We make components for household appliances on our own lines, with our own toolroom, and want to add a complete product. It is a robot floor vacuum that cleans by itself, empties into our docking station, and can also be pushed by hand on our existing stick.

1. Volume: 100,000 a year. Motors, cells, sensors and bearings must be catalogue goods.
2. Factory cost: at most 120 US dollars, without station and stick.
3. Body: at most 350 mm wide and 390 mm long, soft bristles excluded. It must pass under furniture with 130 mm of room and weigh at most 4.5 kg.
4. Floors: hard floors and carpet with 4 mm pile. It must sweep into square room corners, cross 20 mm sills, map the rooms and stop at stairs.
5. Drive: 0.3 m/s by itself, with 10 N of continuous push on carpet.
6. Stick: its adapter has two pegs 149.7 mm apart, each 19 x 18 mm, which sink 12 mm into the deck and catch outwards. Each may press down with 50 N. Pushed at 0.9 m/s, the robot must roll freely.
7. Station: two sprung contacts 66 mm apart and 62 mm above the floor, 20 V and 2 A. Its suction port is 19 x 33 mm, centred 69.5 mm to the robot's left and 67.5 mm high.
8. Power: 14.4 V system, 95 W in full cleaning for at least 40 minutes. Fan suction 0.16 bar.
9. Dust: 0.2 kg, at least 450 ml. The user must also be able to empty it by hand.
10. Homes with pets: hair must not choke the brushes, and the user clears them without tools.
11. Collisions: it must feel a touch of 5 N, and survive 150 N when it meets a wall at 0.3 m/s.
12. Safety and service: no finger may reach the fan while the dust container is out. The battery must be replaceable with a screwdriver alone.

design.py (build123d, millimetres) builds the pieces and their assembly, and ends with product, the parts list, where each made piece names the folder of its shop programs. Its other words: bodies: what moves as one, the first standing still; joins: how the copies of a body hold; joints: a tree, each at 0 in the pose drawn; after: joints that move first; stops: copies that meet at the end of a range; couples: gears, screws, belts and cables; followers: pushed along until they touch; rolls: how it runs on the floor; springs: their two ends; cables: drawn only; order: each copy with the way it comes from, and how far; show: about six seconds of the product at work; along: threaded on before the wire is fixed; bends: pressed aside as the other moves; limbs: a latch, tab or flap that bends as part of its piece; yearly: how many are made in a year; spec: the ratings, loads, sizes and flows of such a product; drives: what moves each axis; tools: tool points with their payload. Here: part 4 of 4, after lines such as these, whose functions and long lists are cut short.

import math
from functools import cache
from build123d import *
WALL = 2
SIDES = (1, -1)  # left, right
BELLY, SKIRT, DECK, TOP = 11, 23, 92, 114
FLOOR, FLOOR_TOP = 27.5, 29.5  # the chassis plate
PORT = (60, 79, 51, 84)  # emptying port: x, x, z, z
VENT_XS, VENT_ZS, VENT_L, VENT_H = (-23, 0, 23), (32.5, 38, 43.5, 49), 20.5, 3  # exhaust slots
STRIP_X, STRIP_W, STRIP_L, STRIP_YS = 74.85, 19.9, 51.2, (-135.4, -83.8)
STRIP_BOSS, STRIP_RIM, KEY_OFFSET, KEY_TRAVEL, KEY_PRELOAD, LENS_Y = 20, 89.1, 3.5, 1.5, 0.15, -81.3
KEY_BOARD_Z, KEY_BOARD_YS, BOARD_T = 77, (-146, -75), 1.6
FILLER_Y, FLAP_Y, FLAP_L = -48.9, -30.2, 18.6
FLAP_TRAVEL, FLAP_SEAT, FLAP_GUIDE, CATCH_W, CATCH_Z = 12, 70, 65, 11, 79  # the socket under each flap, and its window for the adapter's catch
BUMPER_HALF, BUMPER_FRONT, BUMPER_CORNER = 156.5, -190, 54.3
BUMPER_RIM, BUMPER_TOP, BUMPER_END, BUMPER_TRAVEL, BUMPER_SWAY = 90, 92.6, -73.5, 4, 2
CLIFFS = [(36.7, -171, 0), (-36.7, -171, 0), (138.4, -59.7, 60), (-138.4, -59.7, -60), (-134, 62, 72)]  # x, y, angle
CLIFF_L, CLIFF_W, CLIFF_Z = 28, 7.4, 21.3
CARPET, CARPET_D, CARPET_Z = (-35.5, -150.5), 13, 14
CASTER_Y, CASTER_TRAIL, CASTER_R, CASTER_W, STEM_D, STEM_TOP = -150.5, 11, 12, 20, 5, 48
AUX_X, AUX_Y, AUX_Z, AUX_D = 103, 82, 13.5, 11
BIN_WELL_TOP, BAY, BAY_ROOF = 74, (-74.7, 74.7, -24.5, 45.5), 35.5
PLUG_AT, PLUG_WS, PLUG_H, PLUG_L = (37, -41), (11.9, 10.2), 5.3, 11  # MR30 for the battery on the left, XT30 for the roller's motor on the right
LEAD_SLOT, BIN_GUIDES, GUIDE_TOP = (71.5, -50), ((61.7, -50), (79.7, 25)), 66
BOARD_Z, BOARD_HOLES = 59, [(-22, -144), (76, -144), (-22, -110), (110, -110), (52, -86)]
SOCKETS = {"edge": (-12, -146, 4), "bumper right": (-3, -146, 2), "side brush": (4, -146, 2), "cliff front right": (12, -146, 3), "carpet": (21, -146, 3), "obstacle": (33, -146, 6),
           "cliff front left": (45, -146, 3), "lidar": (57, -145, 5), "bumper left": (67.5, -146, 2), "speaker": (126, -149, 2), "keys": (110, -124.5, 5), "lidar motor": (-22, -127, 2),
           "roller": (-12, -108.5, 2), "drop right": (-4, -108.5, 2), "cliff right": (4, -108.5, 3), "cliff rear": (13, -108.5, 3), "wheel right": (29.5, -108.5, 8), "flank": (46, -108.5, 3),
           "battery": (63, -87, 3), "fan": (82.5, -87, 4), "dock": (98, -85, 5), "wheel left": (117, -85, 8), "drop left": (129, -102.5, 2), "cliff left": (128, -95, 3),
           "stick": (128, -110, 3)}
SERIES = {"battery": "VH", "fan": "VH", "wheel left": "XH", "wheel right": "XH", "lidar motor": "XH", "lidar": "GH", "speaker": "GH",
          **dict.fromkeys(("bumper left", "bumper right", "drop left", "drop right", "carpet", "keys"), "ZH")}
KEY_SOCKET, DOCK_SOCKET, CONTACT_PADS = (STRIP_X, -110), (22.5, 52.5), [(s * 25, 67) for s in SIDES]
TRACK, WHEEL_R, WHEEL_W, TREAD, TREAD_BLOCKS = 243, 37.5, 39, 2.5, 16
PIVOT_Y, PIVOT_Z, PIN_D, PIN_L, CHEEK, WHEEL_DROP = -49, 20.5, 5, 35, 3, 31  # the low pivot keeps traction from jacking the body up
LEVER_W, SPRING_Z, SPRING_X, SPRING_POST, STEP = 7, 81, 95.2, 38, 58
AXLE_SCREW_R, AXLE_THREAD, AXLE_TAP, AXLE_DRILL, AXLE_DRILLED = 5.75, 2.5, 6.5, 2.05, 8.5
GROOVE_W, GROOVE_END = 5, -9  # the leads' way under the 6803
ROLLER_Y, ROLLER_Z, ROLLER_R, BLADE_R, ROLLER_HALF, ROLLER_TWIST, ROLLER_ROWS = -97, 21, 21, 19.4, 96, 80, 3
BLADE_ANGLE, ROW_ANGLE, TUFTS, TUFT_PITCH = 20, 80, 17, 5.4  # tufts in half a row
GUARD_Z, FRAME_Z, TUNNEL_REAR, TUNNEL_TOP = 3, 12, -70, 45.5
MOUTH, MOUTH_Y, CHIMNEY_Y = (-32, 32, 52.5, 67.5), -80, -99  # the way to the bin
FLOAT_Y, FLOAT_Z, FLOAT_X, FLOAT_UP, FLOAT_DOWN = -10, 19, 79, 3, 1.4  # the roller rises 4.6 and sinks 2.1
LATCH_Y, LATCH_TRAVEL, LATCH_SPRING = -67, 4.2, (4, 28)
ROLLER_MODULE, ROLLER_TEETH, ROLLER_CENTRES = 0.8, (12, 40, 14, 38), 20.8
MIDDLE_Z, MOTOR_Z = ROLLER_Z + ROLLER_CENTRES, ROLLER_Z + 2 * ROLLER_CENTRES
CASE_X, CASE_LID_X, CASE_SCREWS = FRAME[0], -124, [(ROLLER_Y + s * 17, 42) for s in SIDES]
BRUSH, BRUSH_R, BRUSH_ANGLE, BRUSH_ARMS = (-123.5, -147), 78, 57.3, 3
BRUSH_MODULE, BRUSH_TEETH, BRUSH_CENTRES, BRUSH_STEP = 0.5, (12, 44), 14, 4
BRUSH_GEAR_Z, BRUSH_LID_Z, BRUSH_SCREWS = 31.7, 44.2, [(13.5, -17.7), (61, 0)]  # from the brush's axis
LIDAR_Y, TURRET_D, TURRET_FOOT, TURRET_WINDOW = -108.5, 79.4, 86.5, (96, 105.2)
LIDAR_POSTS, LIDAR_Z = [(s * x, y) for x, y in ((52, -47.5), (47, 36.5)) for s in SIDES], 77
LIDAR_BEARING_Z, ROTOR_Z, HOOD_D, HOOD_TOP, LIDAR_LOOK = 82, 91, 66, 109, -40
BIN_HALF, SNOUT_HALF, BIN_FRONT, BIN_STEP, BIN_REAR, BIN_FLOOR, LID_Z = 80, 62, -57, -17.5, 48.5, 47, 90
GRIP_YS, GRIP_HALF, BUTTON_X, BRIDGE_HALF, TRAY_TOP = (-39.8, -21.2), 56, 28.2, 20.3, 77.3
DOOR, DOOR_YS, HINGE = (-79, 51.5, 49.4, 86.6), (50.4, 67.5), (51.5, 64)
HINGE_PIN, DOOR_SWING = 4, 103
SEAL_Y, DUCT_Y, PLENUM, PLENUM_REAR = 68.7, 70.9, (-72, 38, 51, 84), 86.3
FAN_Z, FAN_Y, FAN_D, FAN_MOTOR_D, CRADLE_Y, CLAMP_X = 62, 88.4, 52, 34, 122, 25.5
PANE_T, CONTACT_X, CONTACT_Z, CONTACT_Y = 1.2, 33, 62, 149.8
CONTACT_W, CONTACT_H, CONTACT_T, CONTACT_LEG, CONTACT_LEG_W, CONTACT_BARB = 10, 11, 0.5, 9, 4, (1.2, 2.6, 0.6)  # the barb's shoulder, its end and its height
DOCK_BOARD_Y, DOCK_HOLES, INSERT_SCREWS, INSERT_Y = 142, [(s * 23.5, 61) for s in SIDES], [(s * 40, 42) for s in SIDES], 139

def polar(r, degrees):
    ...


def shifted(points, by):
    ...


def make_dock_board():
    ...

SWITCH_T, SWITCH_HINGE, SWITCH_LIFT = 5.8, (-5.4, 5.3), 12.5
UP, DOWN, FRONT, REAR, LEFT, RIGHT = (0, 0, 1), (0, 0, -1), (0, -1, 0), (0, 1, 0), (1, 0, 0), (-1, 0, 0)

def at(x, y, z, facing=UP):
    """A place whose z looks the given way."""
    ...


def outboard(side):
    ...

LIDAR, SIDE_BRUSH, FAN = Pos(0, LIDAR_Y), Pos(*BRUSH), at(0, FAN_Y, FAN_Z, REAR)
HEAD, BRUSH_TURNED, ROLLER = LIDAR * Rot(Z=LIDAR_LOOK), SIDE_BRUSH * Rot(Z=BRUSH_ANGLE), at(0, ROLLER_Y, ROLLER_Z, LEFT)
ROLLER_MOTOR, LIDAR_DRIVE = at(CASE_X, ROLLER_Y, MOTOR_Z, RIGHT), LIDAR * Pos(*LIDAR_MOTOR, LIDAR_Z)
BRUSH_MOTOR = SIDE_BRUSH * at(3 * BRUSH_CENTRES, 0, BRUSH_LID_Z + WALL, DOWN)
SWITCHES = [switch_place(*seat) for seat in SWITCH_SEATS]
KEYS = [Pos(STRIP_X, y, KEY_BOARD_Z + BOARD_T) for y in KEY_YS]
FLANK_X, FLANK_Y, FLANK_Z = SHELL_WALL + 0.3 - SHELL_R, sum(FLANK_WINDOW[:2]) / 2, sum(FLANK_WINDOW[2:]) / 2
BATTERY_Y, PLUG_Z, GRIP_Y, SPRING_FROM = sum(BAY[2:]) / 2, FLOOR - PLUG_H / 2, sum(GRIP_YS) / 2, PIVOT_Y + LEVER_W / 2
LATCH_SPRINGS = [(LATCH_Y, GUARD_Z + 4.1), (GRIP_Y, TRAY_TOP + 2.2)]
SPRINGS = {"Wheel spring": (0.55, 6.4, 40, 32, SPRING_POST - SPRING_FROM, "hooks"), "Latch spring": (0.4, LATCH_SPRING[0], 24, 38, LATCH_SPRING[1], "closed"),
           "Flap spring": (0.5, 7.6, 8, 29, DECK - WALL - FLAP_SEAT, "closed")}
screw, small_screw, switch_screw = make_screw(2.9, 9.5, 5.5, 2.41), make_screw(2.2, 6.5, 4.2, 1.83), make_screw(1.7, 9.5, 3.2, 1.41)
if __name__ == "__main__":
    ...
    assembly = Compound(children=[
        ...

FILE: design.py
        Rot(Z=180) * at(0, -DOCK_BOARD_Y, 0, FRONT) * make_dock_board(),  # Dock board-1
        *[at(x, DOCK_BOARD_Y, z, FRONT) * small_screw for x, z in DOCK_HOLES],  # Dock board screw
    ])


# ---------------------------------------------------------------- the product

WHITE, BLACK, GREY, BLUE, SMOKED = "#f1f2f5 plastic", "#1b1c1e plastic", "#b7bbc1 plastic", "#2f6fd0 plastic", "#0b0b0e plastic"
NATURAL, DARK_RUBBER = "#e9e6da plastic", "black rubber"
MADE = {
    ("ABS", WHITE): ["Top shell", "Deck panel", "Flap filler", "Coupling flap", "Bumper", "Turret cap", "Rear insert", "Bin lid", "Latch tray", "Left bin button", "Right bin button"],
    ("ABS", GREY): ["Strip", "Dock key", "Bin door"],
    ("ABS", BLACK): ["Chassis", "Bottom cover", "Rear hatch", "Bumper keeper", "Left wheel housing", "Right wheel housing", "Roller housing", "Roller guard",
                     "Latch keeper", "Comb", "Drive plug", "Idle plug", "Idle cap", "Lidar base", "Lidar rotor", "Lidar hood", "Air duct", "Duct frame", "Fan clamp"],
    ("ABS", BLUE): ["Left guard latch", "Right guard latch"],
    ("ABS", "clear"): ["Bin body"],
    ("PC", SMOKED): ["Flank window", "Obstacle window", "Dock window", "Cliff housing"],
    ("PC", "clear"): ["Status lens"],
    ("PA6-GF30", BLACK): ["Left wheel arm", "Right wheel arm", "Wheel hub", "Hub cover", "Gear case"],
    ("PA6", BLACK): ["Gear case lid", "Brush case", "Brush case lid"],
    ("acetal (POM)", BLACK): ["Caster fork", "Caster wheel", "Auxiliary wheel", "Lidar pulley"],
    ("acetal (POM)", NATURAL): ["Roller pinion", "Roller middle gear", "Roller gear", "Brush pinion", "Brush gear"],
    ("acetal (POM)", BLUE): ["Brush shaft"],
    ("TPU", BLACK): ["Brush hub"],
    ("TPU", "#8b8e93 plastic"): ["Tyre"],
    ("TPE", BLUE): ["Roller sleeve"],
    ("TPE", DARK_RUBBER): ["Duct boot", "Fan mount", "Carpet sleeve"],
    ("rubber EPDM", DARK_RUBBER): ["Guard lip", "Emptying flap", "Inlet flap"],
    ("felt", "#3a3a3c plastic"): ["Felt pad", "Felt strip", "Felt ring"],
    ("foam", "#303032 plastic"): ["Door gasket", "Duct gasket", "Inlet gasket", "Fan gasket", "Exhaust foam", "Battery pad", "Finder pad"],
    ("stainless spring steel 301", "stainless steel"): ["Bumper spring"],
    ("stainless steel 304", "stainless steel"): list(SPRINGS),
    ("brass C260", "nickel"): ["Charging contact"],
    ("cold-heading steel C10C", "zinc steel"): ["Caster stem"],
    ("free-cutting steel 11SMnPb30", "steel"): ["Wheel axle"],
    ("aluminium 6063-T6", "aluminium"): ["Roller tube"],
    ("FR4", "green"): ["Main board", "Key board", "Dock board"]}
STANDARD = {
    "TAPPING 2.9x9.5": ["Shell screw", "Cover screw", "Housing screw", "Sensor screw", "Case screw", "Brush case screw", "Lidar screw", "Duct screw", "Clamp screw", "Insert screw",
                        "Board screw", "Frame screw"],
    "TAPPING 1.7x9.5": ["Switch screw"],
    "TAPPING 2.2x6.5": ["Key board screw", "Bumper screw", "Spring screw", "Hub screw", "Case lid screw", "Hood screw", "Cap screw", "Dock board screw"],
    "ISO7045 M2x5": ["Motor screw"], "ISO7045 M2.5x5": ["Roller motor screw"], "ISO7045 M2.5x8": ["Axle screw"],  # all with a locking patch
    "ISO2338 5x35": ["Pivot pin"], "ISO2338 3x30": ["Caster pin"], "ISO2338 3x18": ["Middle gear pin"], "ISO2338 3x12": ["Idle pin"],
    "ISO2338 2.5x22": ["Cross pin"], "ISO2338 2x20": ["Auxiliary pin"], "ISO2338 2x16": ["Brush gear pin"],
    "BEARING 688": ["Wheel bearing inner", "Wheel bearing outer", "Roller bearing inner", "Roller bearing outer"],
    "BEARING 683": ["Idle bearing inner", "Idle bearing outer"], "BEARING 6803": ["Lidar bearing inner", "Lidar bearing outer", "Cover bearing inner", "Cover bearing outer"]}


def unit(name, **parts):
    """The pieces of one bought unit, each as (material, finish, grams) and more words if it has any."""
    return {piece.replace("_", " "): {"bought": name, "material": material, "finish": finish, "grams": grams, **(more[0] if more else {})}
            for piece, (material, finish, grams, *more) in parts.items()}


def tapped(offset, d, pitch):
    return {"threads": [{"male": False, "d": d, "pitch": pitch, "from": [0, s * offset, 0], "to": [0, s * offset, -3.6]} for s in SIDES]}


FLANGED = ("steel", "zinc steel", 0.35, {"threads": [{"male": True, "d": 2.2, "pitch": -0.99, "from": [0, 0, 0], "to": [0, 0, -5.5]}]})
PIECES = {
    **{name: {"folder": name.lower().replace(" ", "_"), "material": material, "finish": finish} for (material, finish), names in MADE.items() for name in names},
    "Power key": {"folder": "strip", "material": "ABS", "finish": GREY},
    **{name: {"bought": size} for size, names in STANDARD.items() for name in names},
    **unit("thread-forming screw 2.2 x 5.5 with flange head", Deck_screw=FLANGED, Key_screw=FLANGED, Flap_screw=FLANGED),
    **unit("frameless outer-rotor motor 56 x 18, 14.4 V, 0.25 N m at 1 A, 0.65 N m at 2.5 A, 12 slots and 14 poles, with the board of its 14-bit absolute encoder", Stator=("steel", "steel", 150),
           Windings=("copper", "copper", 85), Hall_board=("FR4", "green", 4), Magnet_ring=("steel", "nickel", 82)),
    **unit("magnetic encoder ring 43 x 33 x 1.5, two tracks", Encoder_ring=("rubber NBR", "black", 3.2)),
    **unit("silicone sleeve 5 x 4.2, 9 long", Lead_sleeve=("silicone", "white", 0.07)),
    **unit("brushed can motor RS-385, flatted shaft, 12 V, 9500 rpm, 0.008 N m, 4.3 A stalled", Roller_motor=("steel", "zinc steel", 75.2, tapped(8, 2.5, 0.45)), Roller_motor_shaft=("steel", "steel", 0.5)),
    **unit("brushed can motor RK-370, flatted shaft, 12 V, 6800 rpm, 0.002 N m, 0.9 A stalled", Brush_motor=("steel", "zinc steel", 48, tapped(8.5, 2, 0.4)), Brush_motor_shaft=("steel", "steel", 0.4)),
    **unit("brushed can motor RF-300, flatted shaft, 6 V, 5000 rpm, 0.0006 N m, 0.3 A stalled", Lidar_motor=("steel", "zinc steel", 21.6, tapped(8.5, 2, 0.4)), Lidar_motor_shaft=("steel", "steel", 0.3)),
    **unit("brushless suction fan motor 14.4 V 70 W, 70000 rpm, 15.8 kPa, with impeller, volute and driver", Fan=("PBT-GF30", BLACK, 135), Fan_impeller=("PA6-GF30", BLACK, 15)),
    **unit("lithium-ion battery pack 14.4 V 5200 mAh, 4S2P 18650, with protection board and thermistor", Battery=("PVC", "#2c62b8 plastic", 390)),
    **unit("MR30 plug, 3 poles, 15 A", Battery_plug=("PA6", "#e2b81c plastic", 1.3)),
    **unit("MR30 socket, 3 poles, 15 A", Battery_socket=("PA6", "#e2b81c plastic", 1.3)),
    **unit("XT30 plug, 2 poles, 15 A", Motor_plug=("PA6", "#e2b81c plastic", 1)),
    **unit("XT30 socket, 2 poles, 15 A", Motor_socket=("PA6", "#e2b81c plastic", 1)),
    **unit("Hall switch 3.3 V, on a lead", Stick_sensor=("PA6", BLACK, 0.3)),
    **unit("lever microswitch 12.8 x 6.5 x 5.8, 0.25 N, 30 V 0.1 A, on a lead", Microswitch=("PBT-GF30", BLACK, 0.5), Microswitch_lever=("stainless steel 304", "stainless steel", 0.1)),
    **unit("silicone tactile switch 6 x 6 x 5, surface mount, 1.6 N, closes after 1.0 of its 1.5 mm", Key_switch=("PA6", BLACK, 0.25), Key_switch_button=("silicone", "grey rubber", 0.03)),
    **unit("structured-light obstacle sensor module 5 V 1 W, camera and two line lasers", Obstacle_sensor=("ABS", SMOKED, 24)),
    **unit("line-laser edge sensor module 3.3 V 0.2 W", Edge_sensor=("PC", SMOKED, 7)),
    **unit("infrared distance sensor 3.3 V 20 mA", Flank_sensor=("PC", SMOKED, 1.5)),

    **unit("infrared reflex sensor 3.3 V 20 mA", Cliff_sensor=("PC", SMOKED, 1.5)),
    **unit("ultrasonic sensor 300 kHz, 13 x 11, 5 V", Carpet_sensor=("aluminium", BLACK, 3)),
    **unit("mylar loudspeaker 28 mm, 8 ohm 1 W", Speaker=("steel", "zinc steel", 5.5)),
    **unit("laser range finder module 5 V 1 W, 8 m, fed and read through its coil", Range_finder=("ABS", SMOKED, 18)),
    **unit("wireless power and data coil 46 x 32 with its converter, 5 V 2 W", Coil_board=("FR4", "green", 2), Power_coil=("copper", "copper", 10)),
    **unit("slotted optical sensor 3.3 V, gap 1.9", Lidar_encoder=("PC", BLACK, 0.2)),
    **unit("round drive belt 1.5 mm, endless, 195 long", Lidar_belt=("polyurethane", "black", 0.4, {"flexible": True})),
    **unit("nylon bristle strip with dovetailed backing, 190 long", Bristle_row=("PA6", "#3c3e42 plastic", 3, {"flexible": True})),
    **unit("tuft of nylon bristles 0.15 x 52", Bristle_tuft=("PA6", BLACK, 0.5, {"flexible": True})),
    **unit("pleated filter cassette E11, 121 x 33 x 14, with its pull tab and foam band", Filter=("PP", "white", 16), Filter_seal=("foam", "#303032 plastic", 0.4)),
    **unit("stainless filter mesh, 0.2 mm openings", Bin_mesh=("stainless steel 304", "stainless steel", 2))}
PIECES["Bumper spring"]["flexible"] = True


def copies(name, *numbers):
    return [f"{name}-{k}" for k in numbers]


def every(name, count):
    return copies(name, *range(1, count + 1))


def one(*names):
    return [f"{name}-1" for name in names]


HANDS = [(1, 1, "left"), (2, -1, "right")]  # copy, side, name
BODIES = {
    "frame": one("Chassis"),
    "bumper": one("Bumper", "Bumper keeper") + every("Bumper screw", 8),
    "power key": one("Power key") + copies("Key screw", 1, 2),
    "dock key": one("Dock key", "Status lens") + copies("Key screw", 3, 4),
    **{f"key switch {k}": copies("Key switch button", k) for k in (1, 2)},
    **{f"switch lever {k}": copies("Microswitch lever", k) for k in (1, 2, 3, 4)},
    "caster": one("Caster fork", "Caster stem", "Caster pin"), "caster wheel": one("Caster wheel"),
    "roller module": one("Roller housing", "Duct boot", "Gear case", "Gear case lid", "Roller motor", "Middle gear pin", "Roller bearing outer", "Felt ring", "Idle bearing outer",
                         "Idle cap", "Roller guard", "Latch keeper", "Latch spring", "Comb", "Guard lip")
    + every("Case screw", 2) + every("Case lid screw", 3) + every("Roller motor screw", 2) + every("Felt pad", 4) + every("Felt strip", 2),
    "roller": one("Roller tube", "Roller sleeve", "Drive plug", "Cross pin", "Idle plug", "Idle pin", "Idle bearing inner", "Roller gear", "Roller bearing inner")
    + every("Bristle row", ROLLER_ROWS),
    "roller middle gear": one("Roller middle gear"), "roller motor": one("Roller motor shaft", "Roller pinion"),
    "side brush": one("Brush shaft", "Brush hub") + every("Bristle tuft", BRUSH_ARMS),
    **{f"brush gear {k}": copies("Brush gear", k) for k in (1, 2)}, "brush motor": one("Brush motor shaft", "Brush pinion"),
    "lidar": one("Lidar rotor", "Lidar bearing outer", "Range finder", "Finder pad", "Lidar hood") + every("Hood screw", 2) + ["Coil board-2", "Power coil-2"],
    "lidar motor": one("Lidar motor shaft", "Lidar pulley"), "fan": one("Fan impeller"),
    "bin": one("Bin body", "Bin lid", "Latch tray", "Emptying flap", "Inlet flap") + ["Latch spring-2"], "bin door": one("Bin door", "Door gasket", "Bin mesh", "Filter", "Filter seal")}

JOINS = [
    ["Status lens-1", "Dock key-1", "glue"], ["Flank window-1", "Top shell-1", "glue"], ["Flank sensor-1", "Right wheel housing-1", "glue"], ["Stick sensor-1", "Chassis-1", "glue"],
    ["Obstacle window-1", "Obstacle sensor-1", "glue"], ["Speaker-1", "Chassis-1", "glue"], ["Battery pad-1", "Bottom cover-1", "glue"],
    ["Carpet sleeve-1", "Chassis-1", "press"], ["Carpet sensor-1", "Carpet sleeve-1", "press"], ["Dock window-1", "Rear insert-1", "glue"],
    *[[f"{name} socket-1", "Chassis-1", "glue"] for name in ("Battery", "Motor")],
    *[[f"{name} plug-1", f"{name} socket-1", "press"] for name in ("Battery", "Motor")],  # a plug is held by its sprung pins
    *[[housing, "Chassis-1", "snap"] for housing in every("Cliff housing", 5)],
    *[[sensor, housing, "glue"] for sensor, housing in zip(every("Cliff sensor", 5), every("Cliff housing", 5))],
    ["Caster stem-1", "Caster fork-1", "press"], ["Caster pin-1", "Caster fork-1", "snap"],
    ["Duct boot-1", "Roller housing-1", "glue"], ["Roller pinion-1", "Roller motor shaft-1", "press"], ["Middle gear pin-1", "Gear case-1", "press"],
    ["Roller bearing outer-1", "Gear case-1", "press"], ["Roller bearing inner-1", "Roller gear-1", "press"], ["Felt ring-1", "Gear case-1", "glue"],
    ["Roller sleeve-1", "Roller tube-1", "press"], *[[end, "Roller tube-1", "glue"] for end in one("Drive plug", "Cross pin", "Idle plug")],
    *[[row, "Roller sleeve-1", "glue"] for row in every("Bristle row", ROLLER_ROWS)],  # besides the dovetail
    ["Idle pin-1", "Idle plug-1", "press"], ["Idle bearing inner-1", "Idle pin-1", "press"], ["Idle bearing outer-1", "Idle cap-1", "press"],
    ["Roller guard-1", "Roller housing-1", "snap"],  # its two hooks are tucked in at the front, then it swings shut on its sprung latches
    ["Latch keeper-1", "Roller guard-1", "weld"], ["Comb-1", "Roller guard-1", "weld"],
    *[[soft, "Roller guard-1", "glue"] for soft in one("Guard lip") + every("Felt pad", 4) + every("Felt strip", 2)],
    ["Brush pinion-1", "Brush motor shaft-1", "press"], ["Brush hub-1", "Brush shaft-1", "snap"],
    *[[tuft, "Brush hub-1", "overmould"] for tuft in every("Bristle tuft", BRUSH_ARMS)],
    ["Lidar pulley-1", "Lidar motor shaft-1", "press"], ["Lidar bearing inner-1", "Lidar base-1", "glue"], ["Lidar bearing outer-1", "Lidar rotor-1", "glue"],
    ["Coil board-1", "Lidar base-1", "glue"], ["Coil board-2", "Lidar rotor-1", "glue"], ["Lidar encoder-1", "Lidar base-1", "glue"], ["Finder pad-1", "Range finder-1", "glue"],
    ["Bin lid-1", "Bin body-1", "weld"], ["Latch tray-1", "Bin lid-1", "weld"], ["Latch tray-1", "Bin body-1", "glue"],
    *[[flap, "Bin body-1", "glue"] for flap in one("Emptying flap", "Inlet flap")],  # along their top edges only
    ["Door gasket-1", "Bin door-1", "glue"], ["Bin mesh-1", "Bin door-1", "glue"], ["Filter seal-1", "Bin door-1", "press"],
    ["Inlet gasket-1", "Duct frame-1", "glue"], ["Duct gasket-1", "Air duct-1", "glue"], ["Fan gasket-1", "Air duct-1", "glue"], ["Fan mount-1", "Fan-1", "press"], ["Exhaust foam-1", "Chassis-1", "glue"]]


def joint(name, kind, on, where, axis, travel=None, **more):
    """A joint that moves the body of its own name."""
    return {"name": name, "type": kind, "on": on, "moves": name, "at": list(where), "axis": list(axis), **({"range": list(travel)} if travel else {}), **more}


def stop(name, value, first, second):
    return {"joint": name, "at": value, "between": [first, second]}


def geared(follows, drive, ratio, pinion_copy, wheel_copy):
    return {"follows": follows, "drive": drive, "ratio": -ratio, "between": [pinion_copy, wheel_copy]}


BIN_LIFT, BUTTONS_IN = 60, {f"{hand} bin button": LATCH_TRAVEL for _, _, hand in HANDS}
JOINTS = [
    joint("bumper", "slide", "frame", (0, BUMPER_FRONT, SKIRT), REAR, (0, BUMPER_TRAVEL)),  # a blow on a corner or a flank also yaws it, and closes that side's switch
    joint("caster", "hinge", "frame", (0, CASTER_Y, BAY_ROOF), UP),
    joint("caster wheel", "hinge", "caster", (0, CASTER_Y + CASTER_TRAIL, CASTER_R), LEFT),
    joint("roller module", "hinge", "frame", (0, FLOAT_Y, FLOAT_Z), RIGHT, (-FLOAT_DOWN, FLOAT_UP), holds_by="load", lifted=True),
    *[joint(name, "hinge", "roller module", (CASE_X, ROLLER_Y, z), RIGHT) for name, z in (("roller", ROLLER_Z), ("roller middle gear", MIDDLE_Z), ("roller motor", MOTOR_Z))],
    *[joint(name, "hinge", "frame", (BRUSH[0] + k * BRUSH_CENTRES, BRUSH[1], BRUSH_GEAR_Z), UP) for k, name in enumerate(("side brush", "brush gear 1", "brush gear 2", "brush motor"))],
    joint("lidar", "hinge", "frame", (0, LIDAR_Y, LIDAR_BEARING_Z), UP), joint("lidar motor", "hinge", "frame", LIDAR_DRIVE.position, UP),
    joint("fan", "hinge", "frame", FAN.position, REAR),
    joint("bin", "slide", "frame", (0, 0, BIN_FLOOR), UP, (0, BIN_LIFT), comes_out=True, after=BUTTONS_IN, holds_by="hand"),
    joint("bin door", "hinge", "bin", (*HINGE, DOOR[2]), DOWN, (0, DOOR_SWING), after={**BUTTONS_IN, "bin": BIN_LIFT, "door catch": 4}),
    *[joint(name, "slide", "frame", (STRIP_X, y, DECK), DOWN, (0, KEY_TRAVEL), holds_by=[button, f"{name.capitalize()}-1"])
      for name, y, button in zip(("power key", "dock key"), STRIP_YS, every("Key switch button", 2))],
    *[joint(f"key switch {k}", "slide", "frame", key.position, DOWN, (0, KEY_TRAVEL)) for k, key in enumerate(KEYS, 1)],
    *[joint(f"switch lever {k}", "hinge", "frame", (place * Pos(*SWITCH_HINGE, SWITCH_T / 2)).position, -place.z_axis.direction, (0, SWITCH_LIFT - 2))
      for k, place in enumerate(SWITCHES, 1)]]
STOPS = [
    stop("bumper", 0, "Bumper keeper-1", "Chassis-1"), stop("bumper", BUMPER_TRAVEL, "Bumper-1", "Chassis-1"),
    stop("roller module", -FLOAT_DOWN, "Roller housing-1", "Bottom cover-1"), stop("roller module", FLOAT_UP, "Roller housing-1", "Chassis-1"),
    stop("bin", 0, "Bin body-1", "Chassis-1"), stop("bin door", DOOR_SWING, "Filter-1", "Bin lid-1"),
    stop("power key", 0, "Key screw-1", "Top shell-1"), stop("power key", KEY_TRAVEL, "Power key-1", "Top shell-1"),
    stop("dock key", 0, "Key screw-3", "Top shell-1"), stop("dock key", KEY_TRAVEL, "Dock key-1", "Top shell-1")]
FOLLOWERS = [{"joint": f"key switch {k}", "between": [f"Key switch button-{k}", key], "toward": -1} for k, key in enumerate(one("Power key", "Dock key"), 1)]
COIL_SPRINGS = [{"copy": f"Latch spring-{k}", "from": [f"right {name}", [-LATCH_SPRING[1] / 2, y, z]], "to": [f"left {name}", [LATCH_SPRING[1] / 2, y, z]]}
                for k, (name, (y, z)) in enumerate(zip(("guard latch", "bin button"), LATCH_SPRINGS), 1)]
DRIVES = [
    {"joint": "roller", "by": one("Roller motor", "Roller motor shaft"), "rated": 0.06, "peak": 0.17, "speed": 6300},  # its bridge limits it to 2 A
    {"joint": "side brush", "by": one("Brush motor", "Brush motor shaft"), "rated": 0.06, "peak": 0.25, "speed": 820},
    {"joint": "lidar", "by": one("Lidar motor", "Lidar motor shaft"), "rated": 0.003, "peak": 0.01, "speed": 2160},
    {"joint": "fan", "by": one("Fan", "Fan impeller"), "rated": 0.007, "peak": 0.009, "speed": 420000}]  # the impeller's tips run at 161 m/s

for k, s, hand in HANDS:
    arm, housing, latch, button = one(*[f"{hand.title()} {name}" for name in ("wheel arm", "wheel housing", "guard latch", "bin button")])
    BODIES |= {
        f"{hand} suspension": [arm] + [f"{name}-{k}" for name in ("Wheel axle", "Lead sleeve", "Stator", "Windings", "Hall board", "Wheel bearing inner", "Cover bearing inner")]
        + every("Axle screw", 3 * k)[-3:],
        f"{hand} wheel": [f"{name}-{k}" for name in ("Wheel hub", "Hub cover", "Magnet ring", "Encoder ring", "Tyre", "Wheel bearing outer", "Cover bearing outer")]
        + every("Hub screw", 4 * k)[-4:],
        f"{hand} auxiliary wheel": copies("Auxiliary wheel", k), f"{hand} flap": [f"Coupling flap-{k}", f"Flap screw-{k}"],
        f"{hand} guard latch": [latch], f"{hand} bin button": [button]}
    JOINS += [
        *[[f"{name}-{k}", f"{seat}-{k}", how] for name, seat, how in (
            ("Stator", "Wheel axle", "press"), ("Lead sleeve", "Wheel axle", "glue"), ("Wheel bearing inner", "Wheel axle", "glue"), ("Cover bearing inner", "Wheel axle", "glue"),
            ("Wheel bearing outer", "Wheel hub", "press"), ("Magnet ring", "Wheel hub", "glue"), ("Tyre", "Wheel hub", "press"),
            ("Cover bearing outer", "Hub cover", "press"), ("Encoder ring", "Hub cover", "glue"))],
        [f"Pivot pin-{k}", housing, "press"], [f"Key switch-{k}", "Key board-1", "solder"], [f"Charging contact-{k}", "Rear insert-1", "overmould"],
        [f"Auxiliary pin-{k}", "Bottom cover-1", "snap"], [f"Brush gear pin-{k}", "Brush case-1", "press"]]
    JOINTS += [
        joint(f"{hand} suspension", "hinge", "frame", (s * SPRING_X, PIVOT_Y, PIVOT_Z), RIGHT, (0, WHEEL_DROP), lifted=True),
        joint(f"{hand} wheel", "hinge", f"{hand} suspension", (s * TRACK / 2, 0, WHEEL_R), LEFT),
        joint(f"{hand} auxiliary wheel", "hinge", "frame", (s * AUX_X, AUX_Y, AUX_Z), LEFT),
        joint(f"{hand} flap", "slide", "frame", (s * STRIP_X, FLAP_Y, DECK), DOWN, (0, FLAP_TRAVEL)),
        joint(f"{hand} guard latch", "slide", "roller module", (s * 64, LATCH_Y, GUARD_Z), outboard(-s), (0, LATCH_TRAVEL)),
        joint(f"{hand} bin button", "slide", "bin", (s * BUTTON_X, GRIP_Y, TRAY_TOP), outboard(-s), (0, LATCH_TRAVEL))]
    STOPS += [
        stop(f"{hand} suspension", 0, arm, housing), stop(f"{hand} suspension", WHEEL_DROP, arm, housing),
        stop(f"{hand} flap", 0, f"Flap screw-{k}", "Chassis-1"), stop(f"{hand} flap", FLAP_TRAVEL, f"Coupling flap-{k}", "Chassis-1"),
        *[stop(f"{hand} guard latch", value, latch, "Roller guard-1") for value in (0, LATCH_TRAVEL)],
        *[stop(f"{hand} bin button", value, button, "Bin lid-1") for value in (0, LATCH_TRAVEL)]]
    FOLLOWERS += [{"joint": f"switch lever {n}", "between": [f"Microswitch lever-{n}", other], "toward": -1} for n, other in ((k, "Bumper-1"), (k + 2, arm))]
    COIL_SPRINGS += [
        {"copy": f"Wheel spring-{k}", "from": [f"{hand} suspension", [s * SPRING_X, SPRING_FROM, SPRING_Z]], "to": ["frame", [s * SPRING_X, SPRING_POST, SPRING_Z]]},
        {"copy": f"Flap spring-{k}", "from": ["frame", [s * STRIP_X, FLAP_Y, FLAP_SEAT]], "to": [f"{hand} flap", [s * STRIP_X, FLAP_Y, DECK - WALL]]}]
    DRIVES += [{"joint": f"{hand} wheel", "by": [f"Stator-{k}", f"Magnet ring-{k}"], "rated": 0.25, "peak": 0.65, "speed": 1530}]


# ---------------------------------------------------------------- order of assembly

def put(what, way=None, travel=40, **more):
    """A step: a copy, a group (@name) or a list of copies, and where it comes from."""
    names = [what if what[0] == "@" or what[-1].isdigit() else f"{what}-1"] if isinstance(what, str) else what
    return {"put": names, **({"from": list(way), "travel": travel} if way else {}), **more}


def group(name, *steps):
    return {"group": name, "steps": list(steps)}


def rings(name, k=1):
    return [f"{name} inner-{k}", f"{name} outer-{k}"]


def switch_parts(k):
    return [f"Microswitch-{k}", f"Microswitch lever-{k}"]


def wheel_module(k, side, hand):
    out, inward = outboard(side), outboard(-side)
    return [
        group(f"{hand} stator", put(f"Wheel axle-{k}"), put([f"{name}-{k}" for name in ("Stator", "Windings", "Hall board")], out), put(f"Lead sleeve-{k}", inward)),
        group(f"{hand} hub cover", put(f"Hub cover-{k}"), put(rings("Cover bearing", k), out), put(f"Encoder ring-{k}", out)),
        group(f"{hand} wheel", put(f"Wheel hub-{k}"), put(rings("Wheel bearing", k), inward), put(f"Tyre-{k}", inward, 45), put(f"Magnet ring-{k}", inward),
              put(f"@{hand} stator", inward), put(f"@{hand} hub cover", inward), put(every("Hub screw", 4 * k)[-4:], inward)),
        group(f"{hand} arm", put(f"{hand.title()} wheel arm"), put(f"@{hand} wheel", out), put(every("Axle screw", 3 * k)[-3:], inward)),
        group(f"{hand} wheel module", put(f"{hand.title()} wheel housing"), put(f"@{hand} arm", DOWN, 65), put(f"Pivot pin-{k}", inward, 45),
              put(switch_parts(k + 2), UP), put(f"Switch screw-{k + 2}", UP), put(f"Wheel spring-{k}", UP))]


def pressed_in(name):
    return {f"Left {name}-1": [-LATCH_TRAVEL, 0, 0], f"Right {name}-1": [LATCH_TRAVEL, 0, 0]}


ORDER = [
    *wheel_module(*HANDS[0]), *wheel_module(*HANDS[1]),
    group("caster wheel", put("Caster wheel"), put("Caster pin", LEFT)),
    group("caster", put("Caster fork"), put("@caster wheel", DOWN)),
    group("brush motor", put("Brush case lid"), put(one("Brush motor", "Brush motor shaft"), UP), put(copies("Motor screw", 1, 2), DOWN), put("Brush pinion", DOWN)),
    group("brush gearbox", put("Brush case"), put(every("Brush gear pin", 2), UP), put("Brush shaft", UP, 45), put("Brush gear-1", UP), put("Brush gear-2", UP), put("@brush motor", UP)),
    group("side brush", put(every("Bristle tuft", BRUSH_ARMS)), put("Brush hub", UP)),
    group("idle end", put("Idle plug"), put("Idle pin", LEFT)),
    group("idle cap", put("Idle cap"), put(rings("Idle bearing"), RIGHT)),
    group("roller", put("Roller tube"), put("Drive plug", RIGHT), put("Cross pin", FRONT), put("Roller sleeve", LEFT, 200), put("@idle end", LEFT), put("@idle cap", LEFT),
          *[put(row, (ROLLER * Rot(Z=ROW_ANGLE + ROLLER_TWIST / 2 + k * 360 / ROLLER_ROWS)).x_axis.direction) for k, row in enumerate(every("Bristle row", ROLLER_ROWS))]),
    group("gear case", put("Gear case"), put(rings("Roller bearing"), RIGHT), put("Felt ring", LEFT), put("Middle gear pin", RIGHT),
          put(one("Roller motor", "Roller motor shaft"), LEFT), put(every("Roller motor screw", 2), RIGHT), put("Roller pinion", RIGHT)),
    group("guard", put("Roller guard"), put(one("Left guard latch", "Right guard latch"), UP), put("Latch spring-1", UP), put("Comb", UP), put("Latch keeper", UP),
          put(one("Guard lip") + every("Felt pad", 4) + every("Felt strip", 2), DOWN)),
    group("roller module", put("@guard"), put("@roller", UP, 50), put("Roller housing", UP, 50, aside=pressed_in("guard latch")), put("Duct boot", REAR),
          put("Duct frame", REAR), put("Inlet gasket", REAR), put("@gear case", RIGHT, 50), put(every("Case screw", 2), RIGHT), put("Roller middle gear", RIGHT), put("Roller gear", RIGHT), put("Gear case lid", RIGHT),
          put(every("Case lid screw", 3), RIGHT)),
    group("lidar head", put("Lidar rotor"), put(rings("Lidar bearing"), DOWN), put(["Coil board-2", "Power coil-2"], DOWN), put("Range finder", UP), put("Finder pad", UP),
          put("Lidar hood", UP), put(every("Hood screw", 2), DOWN)),
    group("lidar", put("Lidar base"), put(one("Coil board", "Power coil"), UP), put("Lidar encoder", UP), put(one("Lidar motor", "Lidar motor shaft"), DOWN), put(copies("Motor screw", 3, 4), UP),
          put("Lidar pulley", UP), put("@lidar head", UP), put("Lidar belt", in_place="threaded"),  # it is stretched over the head into both grooves
          put("Turret cap", UP), put(every("Cap screw", 4), UP)),
    group("rear insert", put(every("Charging contact", 2)), put("Rear insert", FRONT), put("Dock window", REAR), put("Dock board", FRONT), put(every("Dock board screw", 2), FRONT)),
    group("duct", put("Air duct"), put("Duct gasket", FRONT), put("Fan gasket", REAR)),
    group("fan", put(one("Fan", "Fan impeller")), put("Fan mount", REAR)),
    group("obstacle sensor", put("Obstacle sensor"), put("Obstacle window", FRONT)),
    group("key board", put("Key board"), *[put([f"Key switch-{k}", f"Key switch button-{k}"], UP) for k in (1, 2)]),
    group("dock key", put("Dock key"), put("Status lens", DOWN)),
    group("top", put("Top shell"), put("Deck panel", UP), put(one("Strip", "Power key") + every("Flap filler", 2), UP), put("Strip-2", UP), put("@dock key", UP),
          put(every("Deck screw", 10) + every("Key screw", 4), DOWN), put("@key board", DOWN), put(every("Key board screw", 2), DOWN), put("Flank window", LEFT)),
    *[group(f"auxiliary wheel {k}", put(f"Auxiliary wheel-{k}"), put(f"Auxiliary pin-{k}", LEFT)) for k in (1, 2)],
    group("bottom", put("Bottom cover"), put("Battery pad", UP), put("@auxiliary wheel 1", DOWN), put("@auxiliary wheel 2", DOWN)),
    group("bin tray", put("Latch tray"), put(one("Left bin button", "Right bin button"), UP), put("Latch spring-2", UP), put("Bin lid", UP)),
    group("bin door", put("Bin door"), put("Door gasket", FRONT), put("Bin mesh", REAR), put(one("Filter", "Filter seal"), REAR)),
    group("bin", put("Bin body"), put("Emptying flap", REAR), put("Inlet flap", path=[[0, 3, 0], [0, 0, 45]]), put("@bin door", UP, 45), put("@bin tray", UP)),

    put("Chassis"), put("@caster", DOWN), put("Caster stem", UP), put(every("Cliff housing", 5), UP, 70), put(every("Cliff sensor", 5), UP, 70),
    put("Carpet sleeve", DOWN), put("Carpet sensor", DOWN), put("Speaker", UP, 70),
    *[put(switch_parts(k), path=[[0, 0, 3.2], [0, 9, 0], [0, 0, 60]]) for k in (1, 2)], put(every("Switch screw", 2), UP, 60),
    put(every("Bumper spring", 2), FRONT), put(every("Spring screw", 2), FRONT), put("@obstacle sensor", UP, 50), put("Edge sensor", UP, 50), put(every("Sensor screw", 3), UP, 60),
    put("@brush gearbox", UP, 90), put(every("Brush case screw", 2), UP, 60),
    put("@left wheel module", UP, 95), put("@right wheel module", UP, 95), put(every("Housing screw", 8), UP, 70), put("Flank sensor", RIGHT), put("Stick sensor", path=[[0, -2, 0], [0, 0, 20]]),
    put("@rear insert", UP, 70), put(every("Insert screw", 2), FRONT), put("@duct", UP, 60), put(every("Duct screw", 2), UP, 60),
    put("@fan", UP, 60), put("Fan clamp", UP), put(every("Clamp screw", 2), UP), put("Exhaust foam", UP, 65),
    put("Main board", UP), put(every("Board screw", 5), UP), put("@lidar", UP), put(every("Lidar screw", 4), UP),
    put("@bin", UP, BIN_LIFT),  # in use it drops in last, and its bolts click under the shell
    put("@top", UP, 100), put(every("Shell screw", 6), DOWN, 80), put("Bumper", FRONT, 130), put("Bumper keeper", DOWN), put(every("Bumper screw", 8), DOWN),
    put(every("Flap spring", 2), UP), put(every("Coupling flap", 2), UP), put(every("Flap screw", 2), DOWN, 70),
    put(one("Battery socket", "Motor socket"), DOWN), put("@roller module", DOWN, 85), put(every("Frame screw", 2), DOWN), put("Motor plug", path=[[7, 0, 0], [0, 0, -30]]),
    put("Battery", DOWN), put("Battery plug", path=[[-7, 0, 0], [0, 0, -30]]),
    put("@bottom", DOWN), put("Rear hatch", DOWN), put(every("Cover screw", 12), DOWN), put("@side brush", DOWN)]


# ---------------------------------------------------------------- leads

def bundle(section, *points, ends=None):
    """Cores (diameter, across, up, colour) through points (x, y, z) of the frame or (body, x, y, z); ends: their terminals."""
    bodies, places = [point[0] if len(point) == 4 else "frame" for point in points], [Vector(*point[-3:]) for point in points]
    steps = [(b - a) / (b - a).length ** 2 for a, b in zip(places, places[1:])]
    ways = [(a + b).normalized() for a, b in zip(steps[:1] + steps, steps + steps[-1:])]
    across = [Vector(LEFT if abs(ways[0].X) < 0.7 else REAR)]
    for way in ways:
        across.append((across[-1] - way * across[-1].dot(way)).normalized())
    cables = []
    for k, (d, u, v, colour) in enumerate(section):
        through = [[body, list(place + side * u + way.cross(side) * v), list(way)] for body, place, way, side in zip(bodies, places, ways, across[1:])]
        if ends:
            through[-1][1] = list(ends[k])
        cables.append({"d": d, "finish": f"{colour} rubber", "through": through})
    return cables


def twin(d):
    return [(d, d / 2, 0, "red"), (d, -d / 2, 0, "black")]


def cores(d, *points, ends=None):
    return bundle(twin(d), *points, ends=ends)


def out_of(socket, along=0):
    """The first two points of a lead from the main board; along: from the socket's middle to its pins."""
    x, y, top, series = SOCKETS[socket][0] + along, SOCKETS[socket][1], BOARD_Z + BOARD_T, SERIES.get(socket, "PH")
    if series == "VH":
        return [(x, y + reach, top + 4.4) for reach in (13, 15)]
    return [(x, y, top + {"PH": 6, "XH": 7, "ZH": 4.5, "GH": 4.2}[series] + rise) for rise in (0, 1)]


def lead(socket, d, *points, ends=None, along=0):
    return cores(d, *out_of(socket, along), *points, ends=ends)


def motor_tabs(place, d, length):
    return [(place * Pos(s * d / 3, 0, -length - 2.5)).position for s in SIDES]


def switch_tabs(k):
    return [(SWITCHES[k] * Pos(x, -3, SWITCH_T / 2)).position for x in (-5.08, 0)]


def over_drop_switch(side):
    return [(side * x, y, z) for x, y, z in ((90.5, -48, 66), (90.5, -22, 68.6), (90.5, -8, 68.8), (89.8, -3.5, 66), (89.5, -5.5, 63), (89.5, -9, 62.9))]


def into_cliff_sensor(k):
    return [(*CLIFFS[k][:2], CLIFF_Z + z) for z in (17, 11.2)]


def into_wheel(side, hand):
    """Down beside the housing, through its notch, along the arm's channel, and through the axle's groove to the stator."""
    arm, end = f"{hand} suspension", TRACK / 2 + GROOVE_END
    fixed = [(87.5, -53, 64), (88.6, -41, 62.5), (88.7, -36.5, 54), (88.6, -36.5, 43), (89.4, -36, 35.5), (92.4, -34.5, 33)]
    swinging = [(95.2, -27, 33.2), (94.9, -17, 36), (95.2, -10.5, 37.3), (99.5, -AXLE_SCREW_R - 0.1, WHEEL_R), (100.5, -AXLE_SCREW_R, WHEEL_R), (end - 6, -AXLE_SCREW_R, WHEEL_R),
                (end - 5, -AXLE_SCREW_R, WHEEL_R), (end - 1.8, -9.5, WHEEL_R), (end - 1.7, -11.6, WHEEL_R)]
    return [(side * x, y, z) for x, y, z in fixed] + [(arm, side * x, y, z) for x, y, z in swinging]


def lidar_loop(z):
    """Slack under the lidar: it is plugged in before it is set down."""
    return [(x, y, z) for x, y in ((59, -138), (61, -122), (48, -113), (22, -116), (-2, -114), (-13, -121))]


def through_floor(side):
    """Down the slot beside the bin's well, to the socket under the chassis."""
    (x, y), (end, at_y) = LEAD_SLOT, (PLUG_AT[0] + PLUG_L, PLUG_AT[1])
    return [(side * a, b, z) for a, b, z in ((x, y - 3, 53), (x, y, 34), (x - 5, y + 2, PLUG_Z - 0.5), (end + 6, at_y - 0.5, PLUG_Z), (end + 1, at_y, PLUG_Z), (end, at_y, PLUG_Z))]


# Three phases of 0.25 mm2 and the encoder's five-core cable: 3.5 across, in a sleeve of 4.2
WHEEL_LEAD = [(2, 0, -0.55, "black"), *[(1.1, *shifted([polar(1.55, angle)], (0, -0.55))[0], colour) for angle, colour in ((48, "red"), (90, "yellow"), (132, "blue"))]]
STICK_LEAD = [(1, across, 0, colour) for across, colour in ((-2, "red"), (0, "black"), (2, "yellow"))]  # 3.3 V, ground and signal, at the socket's pitch

# Rails
#   14.4 V from the battery's protection board through the main switch and the 10 A fuse, 8 A at most for long; peaks: fan 5 A, wheels 2 x 2.5 A, roller 2 A, side brush 0.5 A
#     the power key closes the main switch, and the controller holds it closed; switched off, nothing draws on the battery
#   20 V, 2 A from the charging contacts through the dock board to the charger, which gives the battery 16.8 V through the main switch's diode and needs no controller for it
#   5 V, 3 A from the step-down converter: navigation computer, lidar, obstacle sensor, carpet sensor, wheel encoders, speaker
#   3.3 V, 0.8 A from the regulator: controller, radio, gyroscope, cliff, flank, edge and stick sensors, keys, infrared receivers
# Drivers and inputs, each on the socket and lead of its name
#   wheels: a three-phase bridge each, commutated by the wheel's absolute encoder; roller and side brush: an H-bridge each; lidar motor: a transistor
#   fan: its own driver, with speed command and tacho; lidar: coil, data and encoder; speaker: amplifier
#   cliff, flank and carpet sensors: analogue inputs; edge sensor: serial port; bumper and drop switches, stick sensor, keys: digital inputs
#   lidar data, obstacle sensor and radio: serial ports of the navigation computer
# There is no stop button and no brake. The controller stops all bridges on the power key, and when the robot is lifted (both drop switches closed for a second,
# or the cliff sensors see no floor) or tilted past 30 degrees (the gyroscope's accelerometer, which also tells when it lies on its back).
CABLES = [
    *lead("battery", 2.2, (64, -66.5, 64.5), (70, -61, 62), *through_floor(1), along=-2),
    *cores(2.2, (15.5, BATTERY_Y - 34.3, PLUG_Z), (15.5, -32, PLUG_Z), (PLUG_AT[0] - PLUG_L - 1, PLUG_AT[1], PLUG_Z), (PLUG_AT[0] - PLUG_L, PLUG_AT[1], PLUG_Z)),
    *lead("fan", 1.7, (82, -60, 70), (89.4, -44, 76), (89.4, -24, 76), (89.4, 20, 76), (88.6, 56, 69), (88, 84, 52), (74, 96, 42), (48, 108, 43), (38, 126, 56), (28, 131.5, FAN_Z),
          (17, 131.5, FAN_Z), along=-4),
    *lead("dock", 1.5, (93, -81, 74), (88.5, -72, 73), (88.8, -56, 72), (89, -24, 72), (88.8, 10, 72), (88.6, 56, 64), (87, 82, 47), (74, 92, 37), (46, 104, 37), (40, 122, 42),
          (28, 130, 49), (DOCK_SOCKET[0], DOCK_BOARD_Y - 7, DOCK_SOCKET[1]), (DOCK_SOCKET[0], DOCK_BOARD_Y - 6, DOCK_SOCKET[1])),
    *[cores(1.2, (s * CONTACT_X, CONTACT_Y - CONTACT_LEG, CONTACT_Z + (CONTACT_H - CONTACT_T) / 2), (s * 31, 138, z), (s * 26.5, 138.5, z), (x, DOCK_BOARD_Y, z))[k] for k, (s, (x, z)) in enumerate(zip(SIDES, CONTACT_PADS))],
    *bundle(WHEEL_LEAD, *out_of("wheel left"), (111, -83, 77), (96, -80, 79), (87, -68, 67), *into_wheel(1, "left")),
    *bundle(WHEEL_LEAD, *out_of("wheel right"), (23, -104.5, 74), (12, -103, 74), (-30, -103, 73.5), (-44, -99, 73), (-56, -86, 71), (-72, -68, 66), *into_wheel(-1, "right")),
    *lead("roller", 1.5, (-18, -106, 72), (-36, -104.5, 70), (-54, -88, 68), (-66, -67, 62), *through_floor(-1)),
    *cores(1.5, *[(x - PLUG_AT[0] + PLUG_L, PLUG_AT[1], PLUG_Z) for x in (0, 1)], (-16, -48, 23), (-26, -58, 20.5), (-50, -64, 22), (-61, -66.5, 32),
           *[("roller module", *place) for place in ((-62, -74, 42), (-62, -84, 49), (-60.5, -92, 58), (CASE_X + 40.3, ROLLER_Y, MOTOR_Z))], ends=motor_tabs(ROLLER_MOTOR, 27.7, 37.8)),
    *lead("side brush", 1.1, (-1, -151, 73), (-30, -152, 74), (-44, -147, 74), (-60, -146, 74.5), (-65, -147, 81), (-71, -147, 82), (-81.5, BRUSH[1], 79.5), ends=motor_tabs(BRUSH_MOTOR, 24.4, 30.8)),
    *lead("lidar motor", 1, (-26, -131, 72), (-33, -139, 66), (-37, -150, 48), (-42, -144, 34), (-58, -136, 35), (-62, -131, 49), (-52, -125, 58), (-44, -121.5, 62.2), ends=motor_tabs(LIDAR_DRIVE, 24.4, 12.3)),
    *lead("lidar", 1.1, *lidar_loop(73), (-6, -129, 70.5), (0, -129, 75), (0, -129, LIDAR_Z + WALL), ends=[(0, y, LIDAR_Z + WALL) for y in (-127.8, -131)], along=-1.5),
    *lead("lidar", 1, *lidar_loop(71), (-7, -133, 70), (0, -133.5, 75), (0, -133.5, LIDAR_Z + WALL), along=1.5),
    *cores(0.8, *[("lidar", *(HEAD * Pos(19, 0, z)).position) for z in (ROTOR_Z - WALL, ROTOR_Z)]),
    # 165 long, so that the shell is plugged in while it is held above the chassis
    *lead("keys", 1.1, (112, -131, 76), (120, -148, 78), (112, -164, 78), (95, -162, 76), (90, -140, 74), (92, -112, 72), (87, -99, 70), (77, -100, 67), (KEY_SOCKET[0], KEY_SOCKET[1] + 3, 67.5),
          (*KEY_SOCKET, KEY_BOARD_Z - 5.5), (*KEY_SOCKET, KEY_BOARD_Z - 4.5)),
    *bundle(STICK_LEAD, *out_of("stick"), (125, -104, 75), (112, -90, 81), (93, -80, 82), (87, -66, 78), (79, -51, 71), (STRIP_X + 3, -43.5, 72.5), (STRIP_X + 3, -42.4, CATCH_Z - 3)),
    *lead("speaker", 1, (130, -148, 72), (136.5, -146, 66), (136.5, -146, 56), (126, -147, 45), (115, -148, 41), (113, -148, FLOOR_TOP + 5)),
    *lead("obstacle", 1.4, (31, -151, 73), (27, -157, 70), (26, -163, 68)),
    *lead("edge", 1.1, (-17, -141, 72), (-44, -137.5, 71), (-62, -133, 68), (-82, -129, 62), (-120, -131, 58), (-131, -132, 52), (-138, -132, 50)),
    *lead("flank", 1, (40, -104, 71.5), (18, -102, 70), (-34, -102, 64), (-54, -86, 66), (-84, -63, 68), (-120, -60, 68), (-144, -53, 56), (-146.6, -43, FLANK_Z), (-146.6, FLANK_Y - 13, FLANK_Z)),
    *lead("carpet", 1.1, (19, -152, 71), (4, -154, 62), (-16, -154, 56), (-31, -152, 46), (*CARPET, 34), (*CARPET, CARPET_Z + 11)),
    *lead("cliff front left", 1, (44, -151, 72), (41, -159, 62), (38, -167, 46), *into_cliff_sensor(0)),
    *lead("cliff front right", 1, (9, -152, 72), (-10, -156, 68), (-30, -158, 62), (-38, -166, 47), *into_cliff_sensor(1)),
    *lead("cliff left", 1, (132, -92, 71), (137, -78, 62), (139, -64, 46), *into_cliff_sensor(2)),
    *lead("cliff right", 1, (-1, -103, 71), (-36, -102, 67), (-53, -88, 61), (-66, -68, 58), (-84, -63, 57.5), (-112, -63, 57.5), (-132, -62, 54), *into_cliff_sensor(3)),

    *lead("cliff rear", 1, (8, -102.5, 71.5), (-36, -102, 61), (-56, -86, 59), (-72, -62, 69), (-88.5, -44, 72), (-89, -18, 72), (-89, 30, 70), (-91, 48, 66), (-110, 58, 54), (-130, 62, 44),
          *into_cliff_sensor(4)),
    *lead("bumper left", 1, (69, -151, 72), (76, -156, 62), (83, -159, 50), (92, -163, 38), (94, -168.5, 32.4), ends=switch_tabs(0)),
    *lead("bumper right", 1, (-8, -141, 72.5), (-18, -140, 73), (-34, -141, 73), (-58, -146, 60), (-68, -158, 51), (-80, -164, 46), (-90, -164.5, 37), (-94, -168.5, 32.4), ends=switch_tabs(1)),
    *lead("drop left", 1, (132, -97, 75), (126, -78, 74), (108, -63, 67), (93, -60, 66), *over_drop_switch(1), ends=switch_tabs(2)),
    *lead("drop right", 1, (-9, -104, 74), (-36, -103.5, 69), (-51, -88, 64), (-64, -68, 64), (-84, -58, 65), *over_drop_switch(-1), ends=switch_tabs(3))]

product = {
    "name": "D-shaped robot vacuum with direct-drive wheels",
    "yearly": 100000,
    "pieces": PIECES, "bodies": BODIES, "joins": JOINS, "joints": JOINTS, "stops": STOPS, "followers": FOLLOWERS, "springs": COIL_SPRINGS, "drives": DRIVES,
    "couples": [
        geared("roller middle gear", "roller", ROLLER_TEETH[3] / ROLLER_TEETH[2], "Roller middle gear-1", "Roller gear-1"),
        geared("roller motor", "roller middle gear", ROLLER_TEETH[1] / ROLLER_TEETH[0], "Roller pinion-1", "Roller middle gear-1"),
        geared("brush gear 1", "side brush", BRUSH_TEETH[1] / BRUSH_TEETH[0], "Brush gear-1", "Brush shaft-1"),
        geared("brush gear 2", "brush gear 1", BRUSH_TEETH[1] / BRUSH_TEETH[0], "Brush gear-2", "Brush gear-1"),
        geared("brush motor", "brush gear 2", BRUSH_TEETH[1] / BRUSH_TEETH[0], "Brush pinion-1", "Brush gear-2"),
        {"follows": "lidar motor", "drive": "lidar", "between": one("Lidar pulley", "Lidar rotor"), "belt": "Lidar belt-1"}],
    "limbs": [{"name": "door catch", "of": "Bin door-1", "box": [[DOOR[0] - 5, 34, DOOR[2]], [DOOR[0] - 1, HINGE[1] - 0.5, DOOR[3]]],
               "at": [DOOR[0] - 3.4, HINGE[1], sum(DOOR[2:]) / 2], "axis": list(DOWN), "range": [0, 4], "after": {**BUTTONS_IN, "bin": BIN_LIFT}},
              {"name": "emptying flap", "of": "Emptying flap-1", "box": [[PORT[0], PORT[2], -0.5], [PORT[1], PORT[3] - 5, 2.5]],  # the station's suction lifts it
               "at": [sum(PORT[:2]) / 2, SEAL_Y - 1, PORT[3] - 5], "axis": list(LEFT), "range": [0, 70]},
              {"name": "inlet flap", "of": "Inlet flap-1", "box": [[MOUTH[0] - 3, MOUTH[2] - 3, -0.5], [MOUTH[1] + 3, MOUTH[3] + 0.5, 1.5]],  # the fan's suction lifts it
               "at": [0, BIN_FRONT + WALL + 0.7, MOUTH[3] + 0.5], "axis": list(LEFT), "range": [0, 70]}],
    "bends": [*[[leaf, "Bumper-1"] for leaf in every("Bumper spring", 2)], ["Duct boot-1", "Duct frame-1"],
              *[["Bristle tuft-1", other] for other in every("Bristle row", ROLLER_ROWS) + one("Roller sleeve", "Roller guard")]],
    "rolls": {"along": list(FRONT), "wheels": [["left wheel", "Tyre-1"], ["right wheel", "Tyre-2"], ["caster wheel", "Caster wheel-1"]]},
    "tools": [{"on": "Bin body-1", "at": [0, 0, BIN_FLOOR + 20], "payload_kg": 0.2}],
    "cables": CABLES, "order": ORDER,
    "show": [
        {"move": {"lidar": 540}, "seconds": 1, "steady": True},
        {"move": {"roll": 450, "lidar": 2160, "roller": 2160, "side brush": 1080, "fan": 3600}, "seconds": 3, "steady": True},
        {"move": {"bumper": BUMPER_TRAVEL}, "seconds": 0.3},
        {"move": {"roll": 250, "bumper": 0, "lidar": 2880, "roller": 3240, "side brush": 1440, "fan": 5400}, "seconds": 1.5, "steady": True}],
    "spec": {"size": [None, None, TOP], "grams": 4000, "volts": 14.4, "watts": 95,
             "loads": [{"joint": "bumper", "newtons": 150},  # a wall at 0.3 m/s
                       *[{"joint": f"{hand} flap", "newtons": 50} for _, _, hand in HANDS]],  # the stick's adapter
             "flows": [{"of": "air", "bar": 0.16, "in": [0, ROLLER_Y + 12, TUNNEL_TOP], "out": [20, 147, VENT_ZS[1]], "open": {"inlet flap": 70}, "bore": 12}]}}
